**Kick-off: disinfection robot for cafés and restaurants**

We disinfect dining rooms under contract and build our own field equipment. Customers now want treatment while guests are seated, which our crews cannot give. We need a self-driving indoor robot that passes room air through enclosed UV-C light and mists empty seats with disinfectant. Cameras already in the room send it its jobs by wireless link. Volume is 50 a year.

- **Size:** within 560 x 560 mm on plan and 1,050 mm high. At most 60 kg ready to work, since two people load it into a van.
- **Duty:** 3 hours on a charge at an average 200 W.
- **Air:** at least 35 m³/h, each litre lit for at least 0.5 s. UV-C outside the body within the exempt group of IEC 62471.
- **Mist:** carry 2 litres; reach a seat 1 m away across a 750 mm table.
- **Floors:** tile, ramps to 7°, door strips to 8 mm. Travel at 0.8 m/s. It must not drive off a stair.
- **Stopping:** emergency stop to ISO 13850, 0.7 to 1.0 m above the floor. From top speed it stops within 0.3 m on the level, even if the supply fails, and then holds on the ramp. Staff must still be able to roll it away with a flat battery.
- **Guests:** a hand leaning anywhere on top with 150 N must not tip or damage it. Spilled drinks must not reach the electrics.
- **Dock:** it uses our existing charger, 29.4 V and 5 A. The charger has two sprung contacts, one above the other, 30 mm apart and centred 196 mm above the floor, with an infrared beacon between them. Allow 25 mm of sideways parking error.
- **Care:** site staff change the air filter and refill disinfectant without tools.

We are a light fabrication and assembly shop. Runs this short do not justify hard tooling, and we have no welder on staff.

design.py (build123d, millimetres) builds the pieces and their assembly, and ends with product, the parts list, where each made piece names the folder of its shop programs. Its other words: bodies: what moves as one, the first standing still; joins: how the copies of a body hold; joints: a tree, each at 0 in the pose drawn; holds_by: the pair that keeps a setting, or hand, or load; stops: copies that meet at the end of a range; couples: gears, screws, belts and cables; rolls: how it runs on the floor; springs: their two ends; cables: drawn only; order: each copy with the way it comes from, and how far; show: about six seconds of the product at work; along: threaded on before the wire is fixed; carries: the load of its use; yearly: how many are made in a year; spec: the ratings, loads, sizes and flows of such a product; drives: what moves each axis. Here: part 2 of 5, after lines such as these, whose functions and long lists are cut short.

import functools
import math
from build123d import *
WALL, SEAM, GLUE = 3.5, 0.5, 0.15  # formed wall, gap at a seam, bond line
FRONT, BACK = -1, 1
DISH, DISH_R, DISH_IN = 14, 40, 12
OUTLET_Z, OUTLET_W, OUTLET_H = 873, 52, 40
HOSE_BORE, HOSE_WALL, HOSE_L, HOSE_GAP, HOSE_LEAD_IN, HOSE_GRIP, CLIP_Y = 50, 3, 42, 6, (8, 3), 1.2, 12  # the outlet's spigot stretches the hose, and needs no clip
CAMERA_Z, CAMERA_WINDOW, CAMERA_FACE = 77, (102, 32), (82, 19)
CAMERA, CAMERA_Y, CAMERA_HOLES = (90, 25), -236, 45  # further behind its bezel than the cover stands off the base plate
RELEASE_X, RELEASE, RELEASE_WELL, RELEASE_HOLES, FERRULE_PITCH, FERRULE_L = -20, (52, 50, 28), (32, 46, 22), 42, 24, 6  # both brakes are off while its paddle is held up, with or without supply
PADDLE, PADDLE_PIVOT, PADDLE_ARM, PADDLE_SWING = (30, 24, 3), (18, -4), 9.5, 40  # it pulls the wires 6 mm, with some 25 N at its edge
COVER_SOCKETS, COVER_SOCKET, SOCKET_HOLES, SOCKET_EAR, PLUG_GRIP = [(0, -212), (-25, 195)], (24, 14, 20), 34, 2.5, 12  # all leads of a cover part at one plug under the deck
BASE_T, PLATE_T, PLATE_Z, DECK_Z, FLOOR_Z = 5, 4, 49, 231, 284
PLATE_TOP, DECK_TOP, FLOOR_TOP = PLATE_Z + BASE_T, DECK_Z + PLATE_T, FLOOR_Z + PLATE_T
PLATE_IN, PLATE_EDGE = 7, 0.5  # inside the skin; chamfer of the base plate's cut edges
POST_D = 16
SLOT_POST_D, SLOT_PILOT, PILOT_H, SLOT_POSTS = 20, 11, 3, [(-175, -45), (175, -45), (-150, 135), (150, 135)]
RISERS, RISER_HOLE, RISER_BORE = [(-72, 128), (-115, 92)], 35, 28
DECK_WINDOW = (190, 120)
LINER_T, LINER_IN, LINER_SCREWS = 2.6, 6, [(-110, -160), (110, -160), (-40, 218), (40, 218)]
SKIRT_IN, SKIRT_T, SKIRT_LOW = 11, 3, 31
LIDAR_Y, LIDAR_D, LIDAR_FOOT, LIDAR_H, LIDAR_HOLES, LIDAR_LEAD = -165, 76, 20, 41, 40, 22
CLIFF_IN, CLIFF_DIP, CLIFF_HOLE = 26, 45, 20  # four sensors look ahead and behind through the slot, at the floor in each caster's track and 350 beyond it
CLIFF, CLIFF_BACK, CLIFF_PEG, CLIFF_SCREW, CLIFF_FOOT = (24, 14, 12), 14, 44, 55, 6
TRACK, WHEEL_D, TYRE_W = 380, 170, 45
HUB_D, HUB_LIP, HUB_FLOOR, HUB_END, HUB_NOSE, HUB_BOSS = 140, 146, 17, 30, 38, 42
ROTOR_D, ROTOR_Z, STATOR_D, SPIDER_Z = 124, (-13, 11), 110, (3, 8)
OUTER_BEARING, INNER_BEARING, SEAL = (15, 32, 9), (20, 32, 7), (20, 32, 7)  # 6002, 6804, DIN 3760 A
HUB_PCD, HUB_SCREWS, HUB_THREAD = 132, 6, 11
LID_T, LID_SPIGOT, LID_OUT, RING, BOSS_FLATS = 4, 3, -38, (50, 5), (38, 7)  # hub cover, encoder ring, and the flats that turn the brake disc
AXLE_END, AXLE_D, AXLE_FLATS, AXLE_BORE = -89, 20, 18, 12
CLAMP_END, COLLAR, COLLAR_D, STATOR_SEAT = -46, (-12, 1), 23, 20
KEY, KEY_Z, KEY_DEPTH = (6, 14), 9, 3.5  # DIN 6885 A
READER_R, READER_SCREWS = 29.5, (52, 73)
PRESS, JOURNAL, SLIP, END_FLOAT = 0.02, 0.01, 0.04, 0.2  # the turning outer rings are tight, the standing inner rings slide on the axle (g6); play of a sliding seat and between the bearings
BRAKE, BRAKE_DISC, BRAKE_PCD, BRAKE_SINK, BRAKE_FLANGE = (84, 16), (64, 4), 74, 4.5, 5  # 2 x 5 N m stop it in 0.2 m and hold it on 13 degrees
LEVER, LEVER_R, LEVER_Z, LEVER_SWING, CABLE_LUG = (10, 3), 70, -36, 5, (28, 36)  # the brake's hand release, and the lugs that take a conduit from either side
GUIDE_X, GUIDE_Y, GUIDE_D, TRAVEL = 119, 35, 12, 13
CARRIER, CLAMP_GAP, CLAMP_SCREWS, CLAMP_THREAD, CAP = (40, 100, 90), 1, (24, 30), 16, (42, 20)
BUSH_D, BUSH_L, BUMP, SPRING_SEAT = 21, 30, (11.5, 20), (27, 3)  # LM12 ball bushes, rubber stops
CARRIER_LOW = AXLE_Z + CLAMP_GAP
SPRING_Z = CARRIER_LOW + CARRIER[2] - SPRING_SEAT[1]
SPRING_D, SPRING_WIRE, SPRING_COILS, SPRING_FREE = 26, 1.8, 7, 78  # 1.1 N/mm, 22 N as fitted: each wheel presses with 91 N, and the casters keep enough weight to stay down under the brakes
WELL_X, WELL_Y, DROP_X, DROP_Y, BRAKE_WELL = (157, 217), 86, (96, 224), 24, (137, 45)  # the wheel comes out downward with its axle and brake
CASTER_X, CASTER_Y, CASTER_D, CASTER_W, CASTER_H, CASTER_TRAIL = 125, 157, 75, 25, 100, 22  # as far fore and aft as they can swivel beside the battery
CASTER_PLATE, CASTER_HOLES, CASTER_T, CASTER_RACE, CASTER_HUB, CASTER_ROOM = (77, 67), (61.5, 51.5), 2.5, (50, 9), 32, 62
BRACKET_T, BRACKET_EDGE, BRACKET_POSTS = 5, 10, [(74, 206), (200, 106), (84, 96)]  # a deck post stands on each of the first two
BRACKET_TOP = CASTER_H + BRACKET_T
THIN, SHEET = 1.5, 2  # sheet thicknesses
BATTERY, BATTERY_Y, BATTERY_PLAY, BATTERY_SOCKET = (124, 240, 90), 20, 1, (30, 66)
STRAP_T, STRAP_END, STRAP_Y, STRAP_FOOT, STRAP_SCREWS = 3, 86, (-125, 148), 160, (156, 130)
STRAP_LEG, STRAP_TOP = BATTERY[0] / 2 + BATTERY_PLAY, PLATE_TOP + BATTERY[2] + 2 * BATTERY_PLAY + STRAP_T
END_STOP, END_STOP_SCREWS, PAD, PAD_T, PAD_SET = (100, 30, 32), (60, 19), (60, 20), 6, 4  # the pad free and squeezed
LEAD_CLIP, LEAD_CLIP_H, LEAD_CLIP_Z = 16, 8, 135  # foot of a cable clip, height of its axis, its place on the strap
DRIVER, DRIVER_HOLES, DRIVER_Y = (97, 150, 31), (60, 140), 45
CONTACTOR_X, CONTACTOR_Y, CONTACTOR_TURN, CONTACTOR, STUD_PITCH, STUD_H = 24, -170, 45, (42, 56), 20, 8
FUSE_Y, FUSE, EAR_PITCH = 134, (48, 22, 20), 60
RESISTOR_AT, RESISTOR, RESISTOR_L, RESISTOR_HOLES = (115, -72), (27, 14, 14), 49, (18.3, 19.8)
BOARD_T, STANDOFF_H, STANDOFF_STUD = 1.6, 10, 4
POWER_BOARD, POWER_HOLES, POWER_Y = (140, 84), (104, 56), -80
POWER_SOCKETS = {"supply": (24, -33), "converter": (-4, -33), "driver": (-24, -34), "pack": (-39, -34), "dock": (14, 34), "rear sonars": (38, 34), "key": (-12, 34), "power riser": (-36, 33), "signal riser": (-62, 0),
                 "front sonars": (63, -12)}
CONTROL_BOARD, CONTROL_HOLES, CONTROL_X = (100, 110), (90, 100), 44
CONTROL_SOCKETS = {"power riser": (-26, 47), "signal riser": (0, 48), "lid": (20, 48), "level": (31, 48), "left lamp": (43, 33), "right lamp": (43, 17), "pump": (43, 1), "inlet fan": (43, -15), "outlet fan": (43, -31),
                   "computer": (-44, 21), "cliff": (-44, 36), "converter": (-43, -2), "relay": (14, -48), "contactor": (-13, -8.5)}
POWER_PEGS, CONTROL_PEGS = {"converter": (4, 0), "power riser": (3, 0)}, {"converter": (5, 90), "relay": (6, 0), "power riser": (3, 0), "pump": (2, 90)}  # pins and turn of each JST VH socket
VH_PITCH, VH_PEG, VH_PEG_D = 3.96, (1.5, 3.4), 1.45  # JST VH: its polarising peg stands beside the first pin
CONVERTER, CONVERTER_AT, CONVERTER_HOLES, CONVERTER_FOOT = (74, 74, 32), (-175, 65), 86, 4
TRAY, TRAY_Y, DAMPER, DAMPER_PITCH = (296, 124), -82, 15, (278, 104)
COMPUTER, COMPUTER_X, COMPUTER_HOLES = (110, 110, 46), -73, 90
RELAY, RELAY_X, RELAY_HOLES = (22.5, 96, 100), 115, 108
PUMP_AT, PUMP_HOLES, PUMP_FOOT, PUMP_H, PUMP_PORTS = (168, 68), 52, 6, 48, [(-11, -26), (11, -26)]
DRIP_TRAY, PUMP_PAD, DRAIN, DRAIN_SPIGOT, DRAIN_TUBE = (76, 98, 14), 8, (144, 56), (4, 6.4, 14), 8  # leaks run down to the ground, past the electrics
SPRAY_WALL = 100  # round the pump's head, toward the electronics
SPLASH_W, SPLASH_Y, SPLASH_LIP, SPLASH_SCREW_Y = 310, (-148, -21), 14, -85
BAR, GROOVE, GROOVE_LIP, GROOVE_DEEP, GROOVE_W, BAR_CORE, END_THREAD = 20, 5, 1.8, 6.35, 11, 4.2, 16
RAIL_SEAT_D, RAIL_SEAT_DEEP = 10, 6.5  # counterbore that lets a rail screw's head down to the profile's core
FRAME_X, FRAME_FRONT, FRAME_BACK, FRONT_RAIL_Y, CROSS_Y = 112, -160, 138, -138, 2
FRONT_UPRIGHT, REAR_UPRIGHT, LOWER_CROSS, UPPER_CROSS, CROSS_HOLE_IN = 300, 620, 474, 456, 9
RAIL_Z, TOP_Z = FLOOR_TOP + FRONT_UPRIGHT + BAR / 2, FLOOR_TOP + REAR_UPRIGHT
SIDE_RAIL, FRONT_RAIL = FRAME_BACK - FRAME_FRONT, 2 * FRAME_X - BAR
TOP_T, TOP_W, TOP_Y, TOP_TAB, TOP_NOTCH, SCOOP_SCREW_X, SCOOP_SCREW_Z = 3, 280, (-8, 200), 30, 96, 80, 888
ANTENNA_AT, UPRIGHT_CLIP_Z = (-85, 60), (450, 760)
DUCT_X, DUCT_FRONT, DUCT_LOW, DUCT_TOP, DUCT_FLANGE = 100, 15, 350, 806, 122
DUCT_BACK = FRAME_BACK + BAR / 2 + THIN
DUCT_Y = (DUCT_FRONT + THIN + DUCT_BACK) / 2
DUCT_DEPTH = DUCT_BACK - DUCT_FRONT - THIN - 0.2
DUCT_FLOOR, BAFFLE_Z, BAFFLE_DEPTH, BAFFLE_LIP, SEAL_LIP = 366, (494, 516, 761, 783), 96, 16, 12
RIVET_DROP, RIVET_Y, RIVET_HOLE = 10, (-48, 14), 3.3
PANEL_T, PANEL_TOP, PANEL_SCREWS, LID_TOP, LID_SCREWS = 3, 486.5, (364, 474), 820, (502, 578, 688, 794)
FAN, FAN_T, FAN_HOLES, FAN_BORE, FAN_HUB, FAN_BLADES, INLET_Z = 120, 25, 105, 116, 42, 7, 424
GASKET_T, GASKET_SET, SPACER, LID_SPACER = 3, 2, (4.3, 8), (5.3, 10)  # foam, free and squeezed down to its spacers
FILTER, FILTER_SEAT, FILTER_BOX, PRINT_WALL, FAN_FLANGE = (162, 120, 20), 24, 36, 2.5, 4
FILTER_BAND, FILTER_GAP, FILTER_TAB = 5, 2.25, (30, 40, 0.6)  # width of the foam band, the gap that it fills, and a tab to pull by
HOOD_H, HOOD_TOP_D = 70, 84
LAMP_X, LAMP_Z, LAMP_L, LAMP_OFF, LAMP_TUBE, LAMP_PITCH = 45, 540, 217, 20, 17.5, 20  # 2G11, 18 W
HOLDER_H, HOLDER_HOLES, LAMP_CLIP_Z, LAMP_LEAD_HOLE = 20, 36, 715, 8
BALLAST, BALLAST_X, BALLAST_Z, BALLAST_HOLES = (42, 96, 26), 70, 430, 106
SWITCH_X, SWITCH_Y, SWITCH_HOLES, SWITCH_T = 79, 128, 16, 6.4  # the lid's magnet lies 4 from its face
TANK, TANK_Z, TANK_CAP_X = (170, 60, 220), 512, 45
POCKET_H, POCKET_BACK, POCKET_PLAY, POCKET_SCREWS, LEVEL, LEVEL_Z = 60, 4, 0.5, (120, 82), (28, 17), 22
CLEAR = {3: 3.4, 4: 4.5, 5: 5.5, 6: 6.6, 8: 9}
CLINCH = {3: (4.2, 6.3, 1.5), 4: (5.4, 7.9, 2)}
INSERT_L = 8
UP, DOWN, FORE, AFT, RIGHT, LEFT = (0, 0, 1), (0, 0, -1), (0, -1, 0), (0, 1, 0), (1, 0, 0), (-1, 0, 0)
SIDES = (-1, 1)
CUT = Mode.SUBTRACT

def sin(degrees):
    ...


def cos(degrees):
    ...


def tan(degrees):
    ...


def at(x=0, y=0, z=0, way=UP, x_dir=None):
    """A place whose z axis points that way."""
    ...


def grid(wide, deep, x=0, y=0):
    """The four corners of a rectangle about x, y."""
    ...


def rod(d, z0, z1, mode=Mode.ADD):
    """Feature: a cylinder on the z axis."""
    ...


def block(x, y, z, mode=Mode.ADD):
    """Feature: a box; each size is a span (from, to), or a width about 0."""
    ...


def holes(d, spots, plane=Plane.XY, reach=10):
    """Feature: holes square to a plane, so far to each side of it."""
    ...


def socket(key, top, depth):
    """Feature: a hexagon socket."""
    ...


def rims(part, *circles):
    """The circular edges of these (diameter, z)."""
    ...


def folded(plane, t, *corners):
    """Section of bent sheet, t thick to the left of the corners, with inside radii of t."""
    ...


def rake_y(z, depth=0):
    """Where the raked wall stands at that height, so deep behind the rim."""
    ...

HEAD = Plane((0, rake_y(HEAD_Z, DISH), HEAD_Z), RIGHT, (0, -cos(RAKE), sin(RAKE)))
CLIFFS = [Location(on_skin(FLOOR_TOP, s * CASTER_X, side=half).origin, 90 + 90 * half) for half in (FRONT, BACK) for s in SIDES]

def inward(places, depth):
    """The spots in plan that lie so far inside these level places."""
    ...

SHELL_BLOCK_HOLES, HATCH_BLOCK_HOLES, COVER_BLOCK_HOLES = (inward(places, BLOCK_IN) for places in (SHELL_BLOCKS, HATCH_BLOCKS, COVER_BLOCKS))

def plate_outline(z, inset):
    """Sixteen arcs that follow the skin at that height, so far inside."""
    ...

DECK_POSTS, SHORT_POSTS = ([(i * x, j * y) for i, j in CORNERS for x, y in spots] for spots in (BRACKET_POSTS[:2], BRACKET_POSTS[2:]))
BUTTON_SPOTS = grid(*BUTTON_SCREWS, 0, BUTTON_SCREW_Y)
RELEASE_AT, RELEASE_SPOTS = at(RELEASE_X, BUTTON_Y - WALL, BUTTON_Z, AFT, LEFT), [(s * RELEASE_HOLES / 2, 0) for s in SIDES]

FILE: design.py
def make_scoop_block():
    """Screwed to the top deck, and then bonded to the scoop's wall where it stands"""
    with BuildPart() as bracket:
        block(34, (-30, 0), 26)
        fillet(bracket.edges().filter_by(Axis.Y), 4)
        split(bisect_by=Plane((0, rake_y(SCOOP_SCREW_Z, DISH + WALL + 0.1) - TOP_Y[0], 0), z_dir=-HEAD.z_dir))
        holes(5, [(0, 0)], Plane.XZ, INSERT_L + 3)
    return bracket.part


# ---------------------------------------------------------------- Chassis

CASTERS = grid(2 * CASTER_X, 2 * CASTER_Y)
GUIDES = grid(2 * GUIDE_X, 2 * GUIDE_Y)
CAMERA_BACK = CAMERA_Y + CAMERA[1]
CAMERA_FEET = [(s * 14, CAMERA_BACK - 14) for s in SIDES]
END_STOP_Y = {FRONT: BATTERY_Y - BATTERY[1] / 2 - PAD_SET, BACK: BATTERY_Y + BATTERY[1] / 2}
END_STOP_SPOTS = [(s * END_STOP_SCREWS[0] / 2, y + end * END_STOP_SCREWS[1]) for end, y in END_STOP_Y.items() for s in SIDES]
CONTACTORS = [Location((s * CONTACTOR_X, CONTACTOR_Y, PLATE_TOP), CONTACTOR_TURN) for s in SIDES]
CONTACTOR_SCREWS = [tuple((place * Pos(s * EAR_PITCH / 2, 0)).position)[:2] for place in CONTACTORS for s in SIDES]
FUSE_SCREWS = [(s * EAR_PITCH / 2, FUSE_Y) for s in SIDES]
RESISTOR_SCREWS = grid(*RESISTOR_HOLES, *RESISTOR_AT)[::3]
SOCKET_SCREWS = [(x + s * SOCKET_HOLES / 2, y) for x, y in COVER_SOCKETS for s in SIDES]
BASE_TAPPED = {5: grid(*STRAP_SCREWS) + END_STOP_SPOTS, 4: CAMERA_FEET + CONTACTOR_SCREWS, 3: RESISTOR_SCREWS}
POWER_SCREWS, DRIVER_SCREWS = grid(*POWER_HOLES, 0, POWER_Y), grid(*DRIVER_HOLES, 0, DRIVER_Y)
STRAP_TAPPED = {3: POWER_SCREWS + DRIVER_SCREWS, 4: FUSE_SCREWS}
LIDAR_SCREWS = grid(LIDAR_HOLES, LIDAR_HOLES, 0, LIDAR_Y)
UPRIGHTS = [(s * FRAME_X, y) for y in (FRAME_FRONT, FRAME_BACK) for s in SIDES]
CROSS_SPOTS, SPLASH_SPOTS = ([(s * FRAME_X, y) for s in SIDES] for y in (CROSS_Y, SPLASH_SCREW_Y))
DAMPERS = grid(*DAMPER_PITCH, 0, TRAY_Y)
PUMP_SCREWS = [(PUMP_AT[0] + s * PUMP_HOLES / 2, PUMP_AT[1]) for s in SIDES]
CONVERTER_SCREWS = [(CONVERTER_AT[0], CONVERTER_AT[1] + s * CONVERTER_HOLES / 2) for s in SIDES]
FLOOR_NUTS = PUMP_SCREWS + CONVERTER_SCREWS + inward(CLIFFS, CLIFF_SCREW)  # what may need changing is screwed down from above


def base_blank():
    """The base plate with square edges."""
    with BuildPart() as plate:
        with BuildSketch():
            add(plate_outline(PLATE_TOP, PLATE_IN))
            with Locations(*CASTERS):
                Circle(CASTER_ROOM, mode=CUT)
            for (inner, outer), y, r in ((WELL_X, WELL_Y, 8), (DROP_X, DROP_Y, 4), ((BRAKE_WELL[0], WELL_X[1]), BRAKE_WELL[1], 3)):
                with GridLocations(inner + outer, 0, 2, 1):
                    RectangleRounded(outer - inner, 2 * y, r, mode=CUT)
        extrude(amount=BASE_T)
        holes(CLEAR[6], GUIDES + DECK_POSTS + SHORT_POSTS)
        holes(CLEAR[4], COVER_BLOCK_HOLES + HATCH_BLOCK_HOLES)
        holes(DRAIN_TUBE + 1, [DRAIN])
        for d, spots in BASE_TAPPED.items():
            holes(d, spots)
    return plate.part


def contours(face):
    """The outline of a plate's face, and its openings that a hand gets into."""
    return [face.outer_wire(), *[wire for wire in face.inner_wires() if wire.length > 100]]


def make_base_plate():
    with BuildPart() as plate:
        add(base_blank())
        chamfer([edge for face in plate.faces().filter_by(Plane.XY) for wire in contours(face) for edge in wire.edges()], PLATE_EDGE)
    return plate.part


def make_deck():
    with BuildPart() as deck:
        with BuildSketch():
            add(plate_outline(DECK_TOP, PLATE_IN))
            RectangleRounded(*DECK_WINDOW, 15, mode=CUT)
        extrude(amount=PLATE_T)
        holes(CLEAR[6], GUIDES + DECK_POSTS)
        holes(SLOT_PILOT + 0.2, SLOT_POSTS)
        holes(RISER_HOLE, RISERS)
        holes(DRAIN_TUBE + 1, [DRAIN])
        holes(LIDAR_LEAD, [(0, LIDAR_Y)])
        holes(3, LINER_SCREWS + SOCKET_SCREWS)
        holes(CLEAR[4], LIDAR_SCREWS)
    return deck.part


def make_upper_floor():
    with BuildPart() as floor:
        extrude(plate_outline(FLOOR_TOP, PLATE_IN), amount=PLATE_T)
        holes(SLOT_PILOT + 0.2, SLOT_POSTS)
        holes(RISER_HOLE, RISERS)
        holes(CLEAR[5], UPRIGHTS + CROSS_SPOTS)
        holes(CLEAR[4], DAMPERS + SHELL_BLOCK_HOLES[:2] + inward(CLIFFS, CLIFF_PEG))
        holes(CLINCH[4][0], FLOOR_NUTS)
        holes(CLIFF_HOLE, inward(CLIFFS, CLIFF_IN - PLATE_T / 2))
        holes(DRAIN_TUBE + 1, [DRAIN])
    return floor.part


def make_caster_bracket():
    """A flat plate on three posts; it is turned over for the other hand."""
    posts, bolts = [(x - CASTER_X, y - CASTER_Y) for x, y in BRACKET_POSTS], grid(*CASTER_HOLES[::-1])
    with BuildPart() as bracket:
        with BuildSketch():
            Polygon(posts[2], posts[1], bolts[3], posts[0], align=None)
            offset(amount=BRACKET_EDGE)
        extrude(amount=BRACKET_T / 2, both=True)
        holes(8.4, bolts)
        holes(CLEAR[6], posts)
    return bracket.part


def make_caster_post():
    with BuildPart() as post:
        rod(POST_D, 0, CASTER_H - PLATE_TOP)
        chamfer(post.edges().filter_by(GeomType.CIRCLE), 0.5)
        rod(CLEAR[6], 0, CASTER_H - PLATE_TOP, CUT)
    return post.part


def make_battery_strap():
    """The tunnel that the pack slides into; power board, motor driver and main fuse sit on it."""
    leg, top = STRAP_LEG, STRAP_TOP - STRAP_T - PLATE_TOP
    with BuildPart() as strap:
        extrude(folded(Plane.XZ.offset(-STRAP_Y[1]), STRAP_T, (-STRAP_END, 0), (-leg, 0), (-leg, top), (leg, top), (leg, 0), (STRAP_END, 0)), amount=STRAP_Y[1] - STRAP_Y[0])
        for end, y in zip(SIDES, STRAP_Y):  # the feet end short of the caster posts
            block(2 * STRAP_END, (end * STRAP_FOOT / 2, y), (0, 6 * STRAP_T), CUT)
        holes(CLEAR[5], grid(*STRAP_SCREWS))
        for d, spots in STRAP_TAPPED.items():
            holes(d, spots, Plane.XY.offset(top))
    return strap.part


def make_battery_stop():
    """Its face lies on y = 0; one stands before the pack and one behind it."""
    wide, foot, high = END_STOP
    with BuildPart() as stop:
        extrude(folded(Plane.YZ, STRAP_T, (0, high), (0, 0), (foot, 0)), amount=wide / 2, both=True)
        holes(CLEAR[5], [(s * END_STOP_SCREWS[0] / 2, END_STOP_SCREWS[1]) for s in SIDES])
    return stop.part


def make_battery_pad():
    with BuildPart() as pad:
        with BuildSketch():
            RectangleRounded(*PAD, 3)
        extrude(amount=PAD_T)
    return pad.part


def make_camera_bracket():
    with BuildPart() as bracket:
        extrude(folded(Plane.YZ, SHEET, (-20, 0), (SHEET, 0), (SHEET, 33)), amount=30, both=True)
        holes(CLEAR[4], [(x, y - CAMERA_BACK) for x, y in CAMERA_FEET])
        holes(CLEAR[3], [(s * CAMERA_HOLES / 2, CAMERA_Z - PLATE_TOP) for s in SIDES], Plane.XZ)
    return bracket.part


POST_L, POST_THREAD = DECK_Z - BRACKET_TOP, 16


def make_deck_post():
    with BuildPart() as post:
        rod(POST_D, 0, POST_L)
        chamfer(post.edges().filter_by(GeomType.CIRCLE), 0.5)
        rod(6, 0, POST_THREAD, CUT)
        rod(6, POST_L - POST_THREAD, POST_L, CUT)
        rod(5, 0, POST_THREAD + 4, CUT)
        rod(5, POST_L - POST_THREAD - 4, POST_L, CUT)
    return post.part


SLOT_POST_L = FLOOR_Z - DECK_TOP


def make_slot_post():
    with BuildPart() as post:
        rod(SLOT_POST_D, 0, SLOT_POST_L)
        rod(SLOT_PILOT, -PILOT_H, SLOT_POST_L + PILOT_H)
        chamfer(rims(post.part, (SLOT_POST_D, 0), (SLOT_POST_D, SLOT_POST_L), (SLOT_PILOT, -PILOT_H), (SLOT_PILOT, SLOT_POST_L + PILOT_H)), 0.5)
        rod(6.8, -PILOT_H, SLOT_POST_L + PILOT_H, CUT)
        rod(8, -PILOT_H, POST_THREAD, CUT)
        rod(8, SLOT_POST_L - POST_THREAD, SLOT_POST_L + PILOT_H, CUT)
    return post.part


# ---------------------------------------------------------------- Suspension

GUIDE_L = DECK_Z - PLATE_TOP
GROOVE_WIDE, GROOVE_HIGH = AXLE_D + 0.1, AXLE_FLATS / 2 - CLAMP_GAP


def make_guide_shaft():
    """Hardened and ground h6 as sold. The carrier lines its two shafts up before their screws are tightened."""
    with BuildPart() as shaft:
        rod(GUIDE_D, 0, GUIDE_L)
        chamfer(shaft.edges().filter_by(GeomType.CIRCLE), 0.5)
        rod(6, 0, POST_THREAD, CUT)
        rod(6, GUIDE_L - POST_THREAD, GUIDE_L, CUT)
        rod(5, 0, POST_THREAD + 4, CUT)
        rod(5, GUIDE_L - POST_THREAD - 4, GUIDE_L, CUT)
    return shaft.part


def make_carrier():
    seats = [(0, s * GUIDE_Y) for s in SIDES]
    with BuildPart() as carrier:
        block(CARRIER[0], CARRIER[1], (0, CARRIER[2]))
        fillet(carrier.edges().filter_by(Axis.Z), 5)
        block(CARRIER[0], GROOVE_WIDE, (0, GROOVE_HIGH), CUT)
        holes(BUSH_D, seats, reach=CARRIER[2])  # H7; the bushes are bonded with retaining compound
        holes(SPRING_SEAT[0], seats, Plane.XY.offset(CARRIER[2]), SPRING_SEAT[1])
        holes(5, grid(*CLAMP_SCREWS), reach=CLAMP_THREAD)
        holes(4.2, grid(*CLAMP_SCREWS), reach=CLAMP_THREAD + 4)
        chamfer(rims(carrier.part, (BUSH_D, 0), (BUSH_D, SPRING_Z - CARRIER_LOW)), 0.3)
    return carrier.part


def make_clamp_cap():
    """Its four screws are tightened to 4 N m."""
    with BuildPart() as cap:
        block(CARRIER[0], CAP[0], (0, CAP[1]))
        fillet(cap.edges().filter_by(Axis.Z), 3)
        block(CARRIER[0], GROOVE_WIDE, (CAP[1] - GROOVE_HIGH, CAP[1]), CUT)
        holes(CLEAR[5], grid(*CLAMP_SCREWS), reach=CAP[1])
    return cap.part


def make_spring():
    with BuildPart() as spring:
        rod(SPRING_D, 0, DECK_Z - SPRING_Z)
        rod(SPRING_D - 2 * SPRING_WIRE, 0, DECK_Z - SPRING_Z, CUT)
    return spring.part


# ---------------------------------------------------------------- Hub motor

HUB_MOUTH, AXLE_TIP = -TYRE_W / 2, HUB_FLOOR + OUTER_BEARING[2]
INNER_BEARING_Z = COLLAR[0] - INNER_BEARING[2]
SEAL_Z = LID_OUT + SEAL[2] + 0.5
HUB_SPOTS = [(HUB_PCD / 2 * cos(360 * k / HUB_SCREWS), HUB_PCD / 2 * sin(360 * k / HUB_SCREWS)) for k in range(HUB_SCREWS)]
READER_SPOTS = [(READER_R * cos(a), READER_R * sin(a)) for a in READER_SCREWS]
WINDOW_Z, WINDOW_L, WINDOW_W = sum(COLLAR) / 2, COLLAR[1] - COLLAR[0] - 1, AXLE_BORE - 1
RELIEF_D, LID_RELIEF, SPIGOT_D = 27, 29, ROTOR_D - 0.1  # the reliefs clear the bearings' inner rings
BRAKE_SPOTS = [(BRAKE_PCD / 2 * cos(a), BRAKE_PCD / 2 * sin(a)) for a in (30, 150, 270)]
DISC_Z = LID_OUT + 1.5


def make_axle():
    with BuildPart() as axle:
        rod(AXLE_D - JOURNAL, AXLE_END, COLLAR[0])
        rod(COLLAR_D, *COLLAR)
        rod(STATOR_SEAT - SLIP, COLLAR[1], HUB_FLOOR)  # the stator is keyed, and bonded with retaining compound
        rod(OUTER_BEARING[0] - JOURNAL, HUB_FLOOR, AXLE_TIP)
        chamfer(rims(axle.part, (AXLE_D, AXLE_END), (STATOR_SEAT, HUB_FLOOR), (OUTER_BEARING[0], AXLE_TIP)), 0.5)
        for s in SIDES:  # flats, which carry the torque of motor and brake into the clamp
            block(AXLE_D + 2, (s * AXLE_FLATS / 2, s * AXLE_D), (AXLE_END, CLAMP_END), CUT)
        rod(AXLE_BORE, AXLE_END, WINDOW_Z + 3, CUT)
        with Locations((0, 0, WINDOW_Z + 3 + 0.15 * AXLE_BORE)):  # the drill's point
            Cone(AXLE_BORE / 2, 0, 0.3 * AXLE_BORE, mode=CUT)
        with BuildSketch(at(0, 0, WINDOW_Z, AFT)):  # the leads leave the bore here
            SlotOverall(WINDOW_L, WINDOW_W, rotation=90)
        extrude(amount=COLLAR_D, mode=CUT)
        with BuildSketch(at(0, STATOR_SEAT / 2 - KEY_DEPTH, KEY_Z, AFT)):
            SlotOverall(KEY[1], KEY[0], rotation=90)
        extrude(amount=KEY[0], mode=CUT)
    return axle.part


def make_hub():
    with BuildPart() as hub:
        rod(HUB_D, HUB_MOUTH, -HUB_MOUTH)
        rod(HUB_LIP, -HUB_MOUTH, 2 - HUB_MOUTH)  # the tyre is bonded against this lip
        rod(HUB_NOSE, 0, HUB_END)
        rod(ROTOR_D, HUB_MOUTH, ROTOR_Z[1], CUT)
        rod(ROTOR_D - 6, 0, HUB_FLOOR, CUT)
        rod(OUTER_BEARING[1] - PRESS, 0, AXLE_TIP, CUT)
        rod(RELIEF_D, 0, AXLE_TIP + 1, CUT)
        rod(RELIEF_D - 7, 0, HUB_END, CUT)  # for drawing the bearing; a plug shuts it
        chamfer(rims(hub.part, (HUB_D, HUB_MOUTH), (ROTOR_D, HUB_MOUTH), (OUTER_BEARING[1], HUB_FLOOR), (HUB_LIP, -HUB_MOUTH), (HUB_LIP, 2 - HUB_MOUTH), (HUB_NOSE, HUB_END), (RELIEF_D - 7, HUB_END)), 0.5)
        holes(4, HUB_SPOTS, Plane.XY.offset(HUB_MOUTH), HUB_THREAD)
        holes(3.3, HUB_SPOTS, Plane.XY.offset(HUB_MOUTH), HUB_THREAD + 3)
    return hub.part


def make_hub_cover():
    with BuildPart() as lid:
        rod(HUB_D, HUB_MOUTH - LID_T, HUB_MOUTH)
        rod(SPIGOT_D, HUB_MOUTH, HUB_MOUTH + LID_SPIGOT)
        rod(HUB_BOSS, LID_OUT, COLLAR[0])
        rod(INNER_BEARING[1] - PRESS, INNER_BEARING_Z - END_FLOAT, 0, CUT)
        rod(LID_RELIEF, LID_OUT, 0, CUT)
        rod(SEAL[1], LID_OUT, SEAL_Z, CUT)
        chamfer(rims(lid.part, (HUB_D, HUB_MOUTH - LID_T), (ROTOR_D, HUB_MOUTH + LID_SPIGOT), (HUB_BOSS, LID_OUT), (HUB_BOSS, COLLAR[0]), (INNER_BEARING[1], COLLAR[0]), (SEAL[1], LID_OUT)), 0.5)
        for s in SIDES:
            block(HUB_BOSS, (s * BOSS_FLATS[0] / 2, s * HUB_BOSS), (LID_OUT, LID_OUT + BOSS_FLATS[1]), CUT)
        holes(CLEAR[4], HUB_SPOTS, Plane.XY.offset(HUB_MOUTH))
    return lid.part


def flatted(d, flats):
    """Outline of a round with two flats."""
    with BuildSketch() as outline:
        Circle(d / 2)
        Rectangle(2 * d, flats, mode=Mode.INTERSECT)
    return outline.sketch


def make_brake_flange():
    """Sits on the axle's flats, between their shoulder and the carrier."""
    with BuildPart() as flange:
        with BuildSketch():
            Circle(BRAKE[0] / 2)
        extrude(amount=BRAKE_FLANGE)
        extrude(flatted(AXLE_D + 0.2, AXLE_FLATS + 0.2), amount=BRAKE_FLANGE, mode=CUT)
        holes(4, BRAKE_SPOTS)
    return flange.part


# ---------------------------------------------------------------- Upper frame

# Each bar lies along its own z: length, ends that are tapped M5, and cross holes as (place along it, axis)
BARS = {
    "front upright": (FRONT_UPRIGHT, (0, 1), []),
    "rear upright": (REAR_UPRIGHT, (0, 1), [(RAIL_Z - FLOOR_TOP, "y")]),
    "side rail": (SIDE_RAIL, (1,), [(BAR / 2, "y"), (BAR / 2 + FRONT_RAIL_Y - FRAME_FRONT, "x")]),
    "front rail": (FRONT_RAIL, (0, 1), []),
    "lower cross rail": (LOWER_CROSS, (), [(CROSS_HOLE_IN, "x"), (LOWER_CROSS - CROSS_HOLE_IN, "x")]),
    "upper cross rail": (UPPER_CROSS, (), [(CROSS_HOLE_IN, "x"), (UPPER_CROSS - CROSS_HOLE_IN, "x"), *[(UPPER_CROSS / 2 + s * FRAME_X, "y") for s in SIDES]]),
}
SEATED_BARS = ("rear upright", "side rail")  # their first cross hole has the counterbore


def bar_section():
    face, floor, web = BAR / 2, BAR / 2 - GROOVE_DEEP, 1.1
    side = [(face + 1, GROOVE / 2), (face - GROOVE_LIP, GROOVE / 2), (face - GROOVE_LIP, GROOVE_W / 2), (GROOVE_W / 2 + web, GROOVE_W / 2), (floor, floor - web)]
    with BuildSketch() as section:
        RectangleRounded(BAR, BAR, 1.5)
        with PolarLocations(0, 4):
            Polygon(*side, *[(x, -y) for x, y in side[::-1]], align=None, mode=CUT)
        Circle(BAR_CORE / 2, mode=CUT)
    return section.sketch


def bar(name):
    length, tapped, cross = BARS[name]
    with BuildPart() as profile:
        extrude(bar_section(), amount=length)
        for end in tapped:
            rod(5, end * length - END_THREAD, end * length + END_THREAD, CUT)
        for z, axis in cross:
            with Locations(at(0, 0, z, RIGHT if axis == "x" else AFT)):
                Cylinder(CLEAR[5] / 2, BAR + 2, mode=CUT)
        if name in SEATED_BARS:
            with Locations(at(0, BAR / 2, cross[0][0], AFT)):
                Cylinder(RAIL_SEAT_D / 2, 2 * RAIL_SEAT_DEEP, mode=CUT)
    return profile.part


def make_front_upright():
    return bar("front upright")


def make_rear_upright():
    return bar("rear upright")


def make_side_rail():
    return bar("side rail")


def make_front_rail():
    return bar("front rail")


def make_lower_cross_rail():
    return bar("lower cross rail")


def make_upper_cross_rail():
    return bar("upper cross rail")


def make_top_deck():
    with BuildPart() as deck:
        extrude(folded(Plane.YZ, TOP_T, (TOP_Y[0] + TOP_T, -TOP_TAB), (TOP_Y[0] + TOP_T, 0), (TOP_Y[1], 0)), amount=TOP_W / 2, both=True)
        fillet(deck.edges().filter_by(Axis.Z).group_by(Axis.Y)[-1], 10)
        with BuildSketch(Plane.XY.offset(-TOP_TAB)):  # room for the hose and its clips
            RectangleRounded(TOP_NOTCH, 60, 8)
        extrude(amount=2 * TOP_TAB, mode=CUT)
        holes(CLEAR[5], UPRIGHTS[2:])
        holes(CLEAR[4], SHELL_BLOCK_HOLES[2:] + BUTTON_SPOTS)
        holes(12, [ANTENNA_AT])
        holes(CLEAR[4], [(s * SCOOP_SCREW_X, SCOOP_SCREW_Z - TOP_Z) for s in SIDES], Plane.XZ)
    return deck.part


COMPUTER_SCREWS = grid(COMPUTER_HOLES, COMPUTER_HOLES, COMPUTER_X)
CONTROL_SCREWS = grid(*CONTROL_HOLES, CONTROL_X)
RELAY_SCREWS = [(RELAY_X, s * RELAY_HOLES / 2) for s in SIDES]


def make_electronics_tray():
    with BuildPart() as tray:
        with BuildSketch():
            RectangleRounded(*TRAY, 6)
        extrude(amount=SHEET)
        holes(CLEAR[4], grid(*DAMPER_PITCH))
        holes(CLEAR[3], COMPUTER_SCREWS)
        holes(CLINCH[3][0], CONTROL_SCREWS + RELAY_SCREWS)
    return tray.part


def make_splash_roof():
    """A gutter under the nozzle's tube, over computer and control board; it sheds to the sides."""
    front, back = SPLASH_Y
    with BuildPart() as roof:
        extrude(folded(Plane.YZ, SHEET, (front, SPLASH_LIP), (front, 0), (back, 0), (back, SPLASH_LIP)), amount=SPLASH_W / 2, both=True)
        holes(CLEAR[5], SPLASH_SPOTS)
    return roof.part


def make_pump_tray():
    wide, long, high = DRIP_TRAY
    with BuildPart() as tray:
        with BuildSketch():
            RectangleRounded(wide, long, 5)
        extrude(amount=SPRAY_WALL)
        with BuildSketch(Plane.XY.offset(2)):
            RectangleRounded(wide - 4, long - 4, 3)
        extrude(amount=SPRAY_WALL, mode=CUT)
        with BuildSketch(Plane.YZ):  # the wall falls to a low rim round the motor
            Polygon((0, SPRAY_WALL), (long / 4, high), (long, high), (long, SPRAY_WALL), align=None)
        extrude(amount=wide, both=True, mode=CUT)
        with GridLocations(PUMP_HOLES, 0, 2, 1):  # the pump stands dry on these pads
            rod(12, 0, PUMP_PAD)
            rod(CLEAR[4], 0, PUMP_PAD, CUT)
        with Locations((DRAIN[0] - PUMP_AT[0], DRAIN[1] - PUMP_AT[1])):
            rod(DRAIN_SPIGOT[1], -DRAIN_SPIGOT[2], 0)
            rod(DRAIN_SPIGOT[0], -DRAIN_SPIGOT[2], 2, CUT)
    return tray.part


# ---------------------------------------------------------------- Air unit

FAN_SPOTS = grid(FAN_HOLES, FAN_HOLES)
LEVELS = [(DUCT_FLOOR, -1), *zip(BAFFLE_Z, (-1, 1, -1, 1)), (DUCT_TOP, -1)]  # top face of each plate; -1: its sealing lip lies at the back, 1: at the front
RIVET_SPOTS = [(DUCT_Y + way * y, z - RIVET_DROP) for z, way in LEVELS for y in RIVET_Y]

HOLDER_Z = LAMP_Z - HOLDER_H / 2
LAMP_SCREWS = [spot for s in SIDES for spot in ((s * LAMP_X - HOLDER_HOLES / 2, HOLDER_Z), (s * LAMP_X + HOLDER_HOLES / 2, HOLDER_Z), (s * LAMP_X, LAMP_CLIP_Z))]
BALLAST_SCREWS = grid(2 * BALLAST_X, BALLAST_HOLES, 0, BALLAST_Z)
PANEL_SPOTS, LID_SPOTS = ([(s * FRAME_X, z) for z in levels for s in SIDES] for levels in (PANEL_SCREWS, LID_SCREWS))
RAIL_HEADS = [(s * FRAME_X, RAIL_Z) for s in SIDES]
POCKET_SPOTS = grid(*POCKET_SCREWS, 0, TANK_Z + POCKET_H / 2)
SWITCH_SPOTS = [(-SWITCH_X - s * SWITCH_HOLES / 2, DUCT_Y - SWITCH_Y) for s in SIDES]


def make_lamp_chamber():
    x, front, back = DUCT_X - THIN, DUCT_FRONT + THIN, DUCT_BACK
    with BuildPart() as duct:
        extrude(folded(Plane.XY.offset(DUCT_LOW), THIN, (DUCT_FLANGE, back), (x, back), (x, front), (-x, front), (-x, back), (-DUCT_FLANGE, back)), amount=DUCT_TOP - DUCT_LOW)
        holes(RIVET_HOLE, RIVET_SPOTS, Plane.YZ, DUCT_X + 1)
        wall, flange = Plane.XZ.offset(-front), Plane.XZ.offset(-back)
        holes(CLEAR[3], LAMP_SCREWS, wall)
        holes(LAMP_LEAD_HOLE, [(s * LAMP_X, HOLDER_Z) for s in SIDES], wall)
        holes(CLINCH[3][0], BALLAST_SCREWS, wall)
        holes(CLEAR[5], PANEL_SPOTS + LID_SPOTS, flange)
        holes(10.5, RAIL_HEADS, flange)
    return duct.part


def duct_plate(depth):
    """A plate across the chamber, with a lip down each side for the rivets and a sealing lip. Its seams and corners are closed with silicone sealant."""
    x, root = DUCT_X - 2 * THIN, -DUCT_DEPTH / 2
    with BuildPart() as plate:
        extrude(folded(Plane.XZ.offset(-root - 3 * THIN), THIN, (-x, -BAFFLE_LIP), (-x, -THIN), (x, -THIN), (x, -BAFFLE_LIP)), amount=4 * THIN - depth)
        extrude(folded(Plane.YZ, THIN, (root + THIN, -SEAL_LIP), (root + THIN, -THIN), (root + depth, -THIN)), amount=x - THIN - 0.5, both=True)
        holes(RIVET_HOLE, [(y, -RIVET_DROP) for y in RIVET_Y], Plane.YZ, DUCT_X)
    return plate.part


def make_baffle():
    return duct_plate(BAFFLE_DEPTH)


def make_chamber_floor():
    return duct_plate(DUCT_DEPTH)


def make_chamber_roof():
    with BuildPart() as roof:
        add(duct_plate(DUCT_DEPTH))
        holes(FAN_BORE, [(0, 0)])
        holes(CLINCH[4][0], FAN_SPOTS)
        holes(CLEAR[3], SWITCH_SPOTS)
    return roof.part


def make_chamber_gasket():
    """Silicone foam under fan panel and lamp lid: on both flanges, and on each lip that lies at the back."""
    lips = [z for z, way in LEVELS if way == -1]
    with BuildPart() as gasket:
        block(2 * DUCT_FLANGE, (DUCT_LOW, DUCT_TOP), (0, GASKET_T))
        for low, high in zip(lips, lips[1:]):
            block(2 * (DUCT_X - THIN), (low, high - SEAL_LIP), (0, GASKET_T), CUT)
        holes(LID_SPACER[1] - 0.3, PANEL_SPOTS + LID_SPOTS)  # they keep the spacers captive
        holes(10.5, RAIL_HEADS)
    return gasket.part


def make_fan_panel():
    with BuildPart() as panel:
        block(2 * DUCT_FLANGE, (DUCT_LOW, PANEL_TOP), (0, PANEL_T))
        fillet(panel.edges().filter_by(Axis.Z), 2)
        holes(FAN_BORE, [(0, INLET_Z)])
        holes(CLINCH[4][0], grid(FAN_HOLES, FAN_HOLES, 0, INLET_Z))
        holes(CLEAR[5], PANEL_SPOTS)
    return panel.part


def make_lamp_lid():
    with BuildPart() as lid:
        block(2 * DUCT_FLANGE, (PANEL_TOP + 0.3, LID_TOP), (0, PANEL_T))
        fillet(lid.edges().filter_by(Axis.Z), 2)
        holes(CLEAR[5], LID_SPOTS)
        holes(10.5, RAIL_HEADS)
        holes(CLINCH[4][0], POCKET_SPOTS)
    return lid.part


POCKET_X, POCKET_Y = TANK[0] / 2 + POCKET_PLAY + PRINT_WALL, POCKET_BACK + POCKET_PLAY + TANK[1] / 2  # its flank, and the middle of the tank


def make_tank_pocket():
    """A closed cup that the tank lifts out of; it catches what runs down the tank, and drains to the pump's tray."""
    wide, deep = TANK[0] + 2 * POCKET_PLAY, TANK[1] + 2 * POCKET_PLAY
    with BuildPart() as pocket:
        with BuildSketch(Plane.XY.offset(-3)), Locations((0, POCKET_Y)):
            RectangleRounded(wide + 2 * PRINT_WALL, deep + 2 * PRINT_WALL, 8 + PRINT_WALL)
        extrude(amount=POCKET_H + 3)
        with BuildSketch(Plane.XZ), Locations((0, POCKET_H / 2)):
            RectangleRounded(POCKET_SCREWS[0] + 24, POCKET_SCREWS[1] + 18, 6)
        extrude(amount=-POCKET_BACK)
        with BuildSketch(), Locations((0, POCKET_Y)):
            RectangleRounded(wide, deep, 8)
        extrude(amount=POCKET_H, mode=CUT)
        with Locations(at(POCKET_X, POCKET_Y, DRAIN_SPIGOT[0] / 2 + 0.5, RIGHT)):
            rod(DRAIN_SPIGOT[1], 0, DRAIN_SPIGOT[2])
            rod(DRAIN_SPIGOT[0], -PRINT_WALL, DRAIN_SPIGOT[2], CUT)
        with Locations(*[at(x, POCKET_BACK, z - TANK_Z, AFT) for x, z in POCKET_SPOTS]):
            CounterSinkHole(CLEAR[4] / 2, 4.5, POCKET_BACK, 90)
    return pocket.part


def make_fan_gasket():
    with BuildPart() as gasket:
        with BuildSketch():
            RectangleRounded(FAN + 4, FAN + 4, 8)
        extrude(amount=GASKET_T)
        holes(FAN_BORE, [(0, 0)])
        holes(SPACER[1] - 0.3, FAN_SPOTS)  # they keep the spacers captive
    return gasket.part


def make_filter_box():
    wide, high = FILTER[0] + 2 * FILTER_GAP, FILTER[1] + 2 * FILTER_GAP
    with BuildPart() as box:
        with BuildSketch():
            RectangleRounded(wide + 2 * PRINT_WALL, high + 2 * PRINT_WALL, PRINT_WALL)
        extrude(amount=FILTER_BOX)
        block(wide, high, (FAN_FLANGE, FILTER_BOX), CUT)
        chamfer(box.faces().sort_by(Axis.Z)[-1].inner_wires()[0].edges(), 1.2)
        with GridLocations(wide - 8, 40, 2, 3):  # ribs that the filter stops on
            block(8, 2, (FAN_FLANGE, FILTER_SEAT))
        holes(FAN_BORE, [(0, 0)])
        holes(CLEAR[4], FAN_SPOTS)
    return box.part


HOOD_Z = DUCT_TOP + GASKET_SET + FAN_T


def dome(under):
    with BuildPart() as body:
        with Locations((0, 0, (HOOD_H - under) / 2)):
            Cone(FAN / 2 - 0.5 - under, HOOD_TOP_D / 2 - under, HOOD_H - under)
        fillet(body.edges().group_by(Axis.Z)[-1], 8 - under)
    return body.part


def make_outlet_hood():
    spigot, reach = at(0, 0, OUTLET_Z - HOOD_Z, FORE), DUCT_Y - HOSE_GAP / 2
    with BuildPart() as hood:
        with BuildSketch():
            RectangleRounded(FAN, FAN, 6)
        extrude(amount=FAN_FLANGE)
        add(dome(0))
        with Locations(spigot):
            rod(HOSE_BORE + 0.4, 0, reach)
            rod(HOSE_BORE - 3, 0, reach, CUT)
        chamfer(hood.faces().sort_by(Axis.Y)[0].outer_wire().edges(), 0.6)
        add(dome(PRINT_WALL), mode=CUT)
        holes(CLEAR[4], FAN_SPOTS)
    return hood.part


# ---------------------------------------------------------------- Circuit boards


def bare_board(size, spots, sockets, pegs):
    with BuildPart() as board:
        with BuildSketch():
            RectangleRounded(*size, 3)
        extrude(amount=BOARD_T)
        holes(3.2, spots)
        holes(VH_PEG_D, [Vector(sockets[name]) + Vector(-(pins - 1) * VH_PITCH / 2 - VH_PEG[0], VH_PEG[1]).rotate(Axis.Z, turn) for name, (pins, turn) in pegs.items()])
    return board.part


def make_power_board():
    return bare_board(POWER_BOARD, grid(*POWER_HOLES), POWER_SOCKETS, POWER_PEGS)


def make_control_board():
    return bare_board(CONTROL_BOARD, grid(*CONTROL_HOLES), CONTROL_SOCKETS, CONTROL_PEGS)


# ---------------------------------------------------------------- Bought: fasteners

CAP_HEAD = {4: (7, 3), 5: (8.5, 4), 6: (10, 5), 8: (13, 6)}  # ISO 4762: head, key
BUTTON_HEAD = {3: (5.7, 1.65, 2), 4: (7.6, 2.2, 2.5), 5: (9.5, 2.75, 3), 6: (10.5, 3.3, 4)}  # ISO 7380: head, height, key
WASHER = {3: (3.2, 9, 0.8), 4: (4.3, 12, 1), 5: (5.3, 10, 0.5), 8: (8.4, 24, 2)}  # ISO 7093; 5: DIN 137
NYLON_WASHER = (3.2, 7, 0.5)


@functools.cache
def make_screw(standard, d, length):
    with BuildPart() as screw:
        rod(d, -length, 0)
        chamfer(screw.edges().group_by(Axis.Z)[0], 0.1 * d)
        if standard == "ISO4762":
            head, key = CAP_HEAD[d]
            rod(head, 0, d)
            chamfer(screw.edges().group_by(Axis.Z)[-1], 0.1 * d)
            socket(key, d, 0.55 * d)
        elif standard == "ISO7380":
            head, high, key = BUTTON_HEAD[d]
            with BuildSketch(Plane.XZ):
                with BuildLine():
                    Polyline((0.65 * key, high), (0, high), (0, 0), (head / 2, 0), (head / 2, 0.15 * high))
                    RadiusArc((head / 2, 0.15 * high), (0.65 * key, high), -0.6 * head)
                make_face()
            revolve(axis=Axis.Z)
            socket(key, high, 0.6 * high)
        else:  # ISO 10642
            with Locations((0, 0, -0.31 * d)):
                Cone(d / 2, 1.12 * d, 0.62 * d)
            socket(2 * d / 3, 0, 0.4 * d)
    return screw.part


def make_thumb_screw():
    with BuildPart() as screw:
        rod(5, -8, 0)
        rod(10, 0, 7.5)
        rod(20, 7.5, 11.5)
        chamfer(rims(screw.part, (5, -8), (20, 7.5), (20, 11.5)), 0.5)
    return screw.part


def make_nut(d, flats, high, collar=0):
    with BuildPart() as nut:
        with BuildSketch():
            RegularPolygon(flats / 2, 6, major_radius=False)
        extrude(amount=high)
        if collar:
            rod(flats - 1, high, high + collar)
        rod(d, 0, high + collar, CUT)
    return nut.part


def make_ring(bore, outside, high):
    """Washers, inserts, rubber stops and other plain rings, standing on z = 0, or hanging from it if high is negative."""
    with BuildPart() as ring:
        rod(outside, 0, high)
        rod(bore, 0, high, CUT)
    return ring.part


def make_disc(d, high):
    with BuildPart() as disc:
        rod(d, 0, high)
    return disc.part


def make_insert(d):
    return make_ring(d, d + 1, -INSERT_L)


def make_clinch_nut(d):
    shank, body, high = CLINCH[d]
    with BuildPart() as nut:
        rod(body, 0, high)
        rod(shank, -0.9, 0)
        rod(d, -1, high, CUT)
    return nut.part


def make_slot_nut():
    with BuildPart() as nut:
        with BuildSketch(Plane.YZ.offset(-4)):
            Polygon((-4, 0), (-4, -2.4), (-2.7, -3.7), (2.7, -3.7), (4, -2.4), (4, 0), (2.4, 0), (2.4, 0.8), (-2.4, 0.8), (-2.4, 0), align=None)
        extrude(amount=11.5)
        with Locations((5.9, 0, -3.5)):
            Sphere(1)  # sprung ball
        rod(5, -5, 1, CUT)
    return nut.part


def make_rivet():
    """As set through two thin sheets."""
    with BuildPart() as rivet:
        rod(6.7, 0, 1.1)
        fillet(rivet.edges().group_by(Axis.Z)[-1], 0.9)
        rod(3.2, -2 * THIN, 0)
        rod(4.6, -2 * THIN - 3.2, -2 * THIN)
        fillet(rivet.edges().group_by(Axis.Z)[0], 1.5)
        rod(2, 0.4, 2, CUT)
    return rivet.part


def make_standoff():
    with BuildPart() as standoff:
        with BuildSketch():
            RegularPolygon(2.75, 6, major_radius=False, rotation=30)
        extrude(amount=STANDOFF_H)
        rod(3, -STANDOFF_STUD, 0)
        rod(3, STANDOFF_H - 6, STANDOFF_H, CUT)
    return standoff.part


def make_damper():
    with BuildPart() as damper:
        rod(DAMPER - 0.6, 0, DAMPER)
        rod(DAMPER, 1.5, DAMPER - 1.5)
        rod(4, 0, 5, CUT)
        rod(4, DAMPER - 5, DAMPER, CUT)
    return damper.part


def make_grommet():
    with BuildPart() as grommet:
        rod(RISER_HOLE + 6, PLATE_T, PLATE_T + 2)
        rod(RISER_HOLE, 0, PLATE_T)
        with Locations((0, 0, -1)):  # lip that springs out under the plate
            Cone(RISER_HOLE / 2 - 0.5, RISER_HOLE / 2 + 0.8, 2)
        rod(RISER_BORE, -2, PLATE_T + 2, CUT)
        fillet(rims(grommet.part, (RISER_BORE, -2), (RISER_BORE, PLATE_T + 2)), 1.5)
    return grommet.part


def make_lamp_grommet():
    with BuildPart() as grommet:
        rod(12, 0, 1.8)
        rod(12, -THIN - 1.8, -THIN)
        fillet(grommet.edges().filter_by(GeomType.CIRCLE), 0.7)
        rod(LAMP_LEAD_HOLE, -THIN, 0)
        rod(5, -THIN - 1.8, 1.8, CUT)
    return grommet.part


def make_lead_clip(d):
    """A lead of that diameter runs along x."""
    with BuildPart() as clip:
        block(LEAD_CLIP, LEAD_CLIP, (0, 1.5))
        block(8, 4, (0, LEAD_CLIP_H))
        with Locations(at(0, 0, LEAD_CLIP_H, RIGHT)):
            rod(d + 2.7, -4, 4)
            rod(d + 0.2, -4, 4, CUT)
        block(8, d / 2, (LEAD_CLIP_H, 2 * LEAD_CLIP_H), CUT)
    return clip.part


BARREL, TERMINAL_T, TERMINAL_L = 3.3, 0.75, 15


def make_ring_terminal():
    with BuildPart() as terminal:
        rod(5.7, 0, TERMINAL_T)
        block((0, 4.8), 2.8, (0, TERMINAL_T))
        with Locations(at(0, 0, BARREL / 2, RIGHT)):
            rod(BARREL, 4.2, 9)
            rod(BARREL - 2 * TERMINAL_T, 4.2, 9, CUT)
        rod(3.2, 0, TERMINAL_T, CUT)
    return terminal.part


def make_terminal_sleeve():
    with BuildPart() as sleeve, Locations(at(0, 0, BARREL / 2, RIGHT)):
        rod(BARREL + 1, 5, TERMINAL_L)
        rod(BARREL + 0.06, 5, TERMINAL_L, CUT)
    return sleeve.part


def make_skirt():
    with BuildPart() as skirt:
        extrude(plate_outline(PLATE_Z, PLATE_IN + 1), amount=-2)
        extrude(plate_outline(PLATE_Z, SKIRT_IN), amount=SKIRT_LOW - PLATE_Z)
        extrude(plate_outline(PLATE_Z, SKIRT_IN + SKIRT_T), amount=SKIRT_LOW - PLATE_Z, mode=CUT)
    return skirt.part


# ---------------------------------------------------------------- Bought: running gear


def make_bearing_ring(size, outer):
    bore, outside, wide = size
    step = 0.16 * (outside - bore)
    return make_ring(bore + 2 * step + 0.1, outside, wide) if outer else make_ring(bore, bore + 2 * step, wide)


def make_seal():
    bore, outside, wide = (SEAL[0] / 2, SEAL[1] / 2, SEAL[2])
    with BuildPart() as seal:
        with BuildSketch(Plane.XZ):
            Polygon((outside - 0.5, 0), (outside, 0.7), (outside, wide), (outside - 1.8, wide), (outside - 1.8, 2), (bore + 2.1, 2), (bore + 2.1, wide - 0.4), (bore + 1.6, wide - 0.4), (bore, 5), (bore + 1.4, 2), (bore + 1.5, 0), align=None)
        revolve(axis=Axis.Z)
    return seal.part


def make_hub_plug():
    with BuildPart() as plug:
        rod(RELIEF_D - 3, 0, 1)
        rod(RELIEF_D - 6.6, -3, 0)
    return plug.part


def make_lead_bush():
    with BuildPart() as bush:
        rod(AXLE_FLATS - 2, -2, 0)
        rod(AXLE_BORE + 0.3, 0, 8)
        rod(AXLE_BORE - 1, -2, 8, CUT)
        fillet(rims(bush.part, (AXLE_BORE - 1, -2)), 1)
    return bush.part


def make_lead_grommet():
    with BuildPart() as grommet:
        with BuildSketch():
            SlotOverall(WINDOW_L, WINDOW_W, rotation=90)
            SlotOverall(WINDOW_L - 1.5, WINDOW_W - 1.5, rotation=90, mode=CUT)
        extrude(amount=5, both=True)
    return grommet.part


def make_tyre():
    with BuildPart() as tyre:
        rod(WHEEL_D, HUB_MOUTH, -HUB_MOUTH)
        fillet(tyre.edges().filter_by(GeomType.CIRCLE), 7)
        for z in (-9, 9):  # tread grooves
            rod(WHEEL_D + 2, z - 1.5, z + 1.5, CUT)
            rod(WHEEL_D - 5, z - 1.5, z + 1.5)
        rod(HUB_D, HUB_MOUTH, -HUB_MOUTH, CUT)
    return tyre.part


def make_stator():
    """27 wound teeth on a keyed spider."""
    low, high = ROTOR_Z[0] + 1, ROTOR_Z[1] - 1
    with BuildPart() as stator:
        with BuildSketch(Plane.XY.offset(low)):
            Circle(STATOR_D / 2)
            with PolarLocations(STATOR_D / 2, 27):
                Rectangle(6, 2.5, mode=CUT)
        extrude(amount=high - low)
        rod(STATOR_D - 8, low - 5, high + 5)  # winding heads
        fillet(rims(stator.part, (STATOR_D - 8, low - 5), (STATOR_D - 8, high + 5)), 4)
        rod(70, low - 5, high + 5, CUT)
        rod(72, *SPIDER_Z)
        rod(32, COLLAR[1], HUB_FLOOR - 1)
        rod(STATOR_SEAT, COLLAR[1], HUB_FLOOR, CUT)
        block(KEY[0], (0, STATOR_SEAT / 2 + 2.8), (COLLAR[1], HUB_FLOOR), CUT)
        holes(CLEAR[3], READER_SPOTS)
    return stator.part


def make_magnet_ring():
    """30 magnets in a steel ring."""
    with BuildPart() as ring:
        with BuildSketch(Plane.XY.offset(ROTOR_Z[0])):
            Circle(ROTOR_D / 2 - 0.03)
            Circle(STATOR_D / 2 + 0.5, mode=CUT)
            with PolarLocations(STATOR_D / 2, 30):
                Rectangle(6, 2, mode=CUT)
        extrude(amount=ROTOR_Z[1] - ROTOR_Z[0])
    return ring.part


def make_encoder_reader():
    with BuildPart() as reader:
        with BuildSketch(Plane.XZ.rotated((0, 0, READER_SCREWS[0] - 11))):
            with Locations((READER_R, (SPIDER_Z[0] + HUB_MOUTH + LID_SPIGOT + 1) / 2)):
                Rectangle(2 * READER_R - RING[0] - 1, SPIDER_Z[0] - HUB_MOUTH - LID_SPIGOT - 1)
        revolve(axis=Axis.Z, revolution_arc=READER_SCREWS[1] - READER_SCREWS[0] + 22)
        holes(3, READER_SPOTS, Plane.XY.offset(SPIDER_Z[0]), 8)
    return reader.part


def make_key():
    with BuildPart() as key:
        with BuildSketch():
            SlotOverall(KEY[1], KEY[0])
        extrude(amount=KEY[0])
        chamfer(key.edges().filter_by(Plane.XY), 0.3)
    return key.part


def make_brake():
    """Magnet body, armature and friction plate; its springs pinch the disc unless the coil is fed or the lever is pulled."""
    near, far = CABLE_LUG
    with BuildPart() as brake:
        rod(BRAKE[0], CLAMP_END, CLAMP_END + BRAKE[1])
        for s in SIDES:
            block((s * near, s * far), (0, LEVER_R + 5), (LEVER_Z - 3.5, LEVER_Z + 3.5))
        holes(2, [(LEVER_R, LEVER_Z)], Plane.YZ, far)
        rod(HUB_BOSS + 2, CLAMP_END, 0, CUT)
        rod(BRAKE_DISC[0] + 1, DISC_Z - 0.2, DISC_Z + BRAKE_DISC[1] + 0.2, CUT)
        block(LEVER[0] + BRAKE[0] * tan(LEVER_SWING), (BRAKE_DISC[0] / 2, LEVER_R), (LEVER_Z - LEVER[1] / 2 - 0.1, LEVER_Z + LEVER[1] / 2 + 0.1), CUT)
        holes(CLEAR[4], BRAKE_SPOTS, Plane.XY.offset(CLAMP_END), BRAKE[1])
        holes(8, BRAKE_SPOTS, Plane.XY.offset(CLAMP_END + BRAKE[1]), BRAKE_SINK)
    return brake.part


def make_brake_lever():
    """It turns about the axle, and ball ramps push the armature off the disc; the brake's springs return it."""
    with BuildPart() as lever:
        block(LEVER[0], (BRAKE_DISC[0] / 2 + 1, LEVER_R + 4), LEVER[1])
        fillet(lever.edges().filter_by(Axis.Z).group_by(Axis.Y)[-1], 3)
    return lever.part


PADDLE_AT, FERRULES = at(0, *PADDLE_PIVOT, LEFT), [(-s * FERRULE_PITCH / 2, PADDLE_PIVOT[0] - PADDLE_ARM) for s in SIDES]


def make_release_housing():
    """Its face lies behind the panel, and its well takes two fingers."""
    with BuildPart() as housing:
        block(*RELEASE[:2], (-RELEASE[2], 0))
        fillet(housing.edges().filter_by(Axis.Z), 4)
        block(*RELEASE_WELL[:2], (-RELEASE_WELL[2], 0), CUT)
        with Locations(*FERRULES):  # adjusters of the two conduits
            rod(8, -RELEASE[2] - FERRULE_L, -RELEASE[2])
            rod(2, -RELEASE[2] - FERRULE_L, 0, CUT)
        holes(3.1, [(0, 0)], Plane(PADDLE_AT), RELEASE_HOLES / 2)
        holes(4, RELEASE_SPOTS, reach=8)
    return housing.part


def make_release_paddle():
    (wide, long, thick), (y, z) = PADDLE, PADDLE_PIVOT
    with BuildPart() as paddle:
        block(wide, (y - long, y), (z, z + thick))
        fillet(paddle.edges().filter_by(Axis.Z).group_by(Axis.Y)[0], 4)
        with Locations(PADDLE_AT):
            Cylinder(thick + 0.5, wide)
            Cylinder(1.5, RELEASE_HOLES - 0.4)
    return paddle.part


def make_brake_disc():
    with BuildPart() as disc:
        rod(BRAKE_DISC[0], 0, BRAKE_DISC[1])
        extrude(flatted(HUB_BOSS + 0.2, BOSS_FLATS[0] + 0.1), amount=BRAKE_DISC[1], mode=CUT)
    return disc.part


def make_bush():
    with BuildPart() as bush:
        rod(BUSH_D - 0.02, 0, BUSH_L)
        chamfer(bush.edges().filter_by(GeomType.CIRCLE), 0.4)
        holes(17.4, [(0, 0, 0), (0, 0, BUSH_L)], reach=0.6)  # the seals lie inside the sleeve
        rod(GUIDE_D + SLIP, 0, BUSH_L, CUT)
    return bush.part


CASTER_CROWN, CASTER_AXLE = -CASTER_T - CASTER_RACE[1], Location((-CASTER_TRAIL, 0, CASTER_D / 2 - CASTER_H), (90, 0, 0))


def make_caster_plate():
    with BuildPart() as plate:
        block(*CASTER_PLATE, (-CASTER_T, 0))
        fillet(plate.edges().filter_by(Axis.Z), 6)
        holes(8.2, grid(*CASTER_HOLES))
        with Locations((0, 0, -CASTER_T - 2)):  # upper ball race
            Cone(23, 18, 4)
        rod(10, CASTER_CROWN - CASTER_T - 0.2, -CASTER_T)  # king pin, riveted under the fork
        rod(15, CASTER_CROWN - CASTER_T - 2.6, CASTER_CROWN - CASTER_T - 0.2)
    return plate.part


def make_caster_fork():
    with BuildPart() as fork:
        with BuildSketch(Plane.YZ), Locations((0, CASTER_CROWN - CASTER_H)):
            RectangleRounded(CASTER_HUB + 2 * CASTER_T, 2 * CASTER_H, 6)
            RectangleRounded(CASTER_HUB, 2 * (CASTER_H - CASTER_T), 3.5, mode=CUT)
        extrude(amount=CASTER_D, both=True)
        with BuildSketch(Plane.XZ):
            with Locations((-CASTER_TRAIL, CASTER_D / 2 - CASTER_H)):
                Circle(10.5)
            with Locations((0, CASTER_CROWN - CASTER_RACE[1] / 2)):
                Rectangle(*CASTER_RACE)
            make_hull()
        extrude(amount=CASTER_D, both=True, mode=Mode.INTERSECT)
        with Locations((0, 0, CASTER_CROWN + 2.4)):  # lower ball race
            Cone(CASTER_RACE[0] / 2, 23, 4.8)
        rod(10.2, CASTER_CROWN - 5, 0, CUT)
        with Locations(CASTER_AXLE):
            Cylinder(4, CASTER_HUB + 2 * CASTER_T + 12)
        for s in SIDES:  # bolt head and nut
            with BuildSketch(CASTER_AXLE * Pos(0, 0, s * (CASTER_HUB / 2 + CASTER_T + 2.5))):
                RegularPolygon(6.5, 6, major_radius=False)
            extrude(amount=2.5, both=True)
    return fork.part


def make_caster_wheel():
    with BuildPart() as wheel, Locations(CASTER_AXLE):
        rod(CASTER_D, -CASTER_W / 2, CASTER_W / 2)
        fillet(wheel.edges().filter_by(GeomType.CIRCLE), 4)
        for s in SIDES:
            rod(57, s * (CASTER_W / 2 - 0.75), s * CASTER_W, CUT)
            rod(49.5, s * 5, s * CASTER_W, CUT)
        Cylinder(9.2, CASTER_HUB - 0.4)
        Cylinder(4.1, CASTER_HUB, mode=CUT)
    return wheel.part
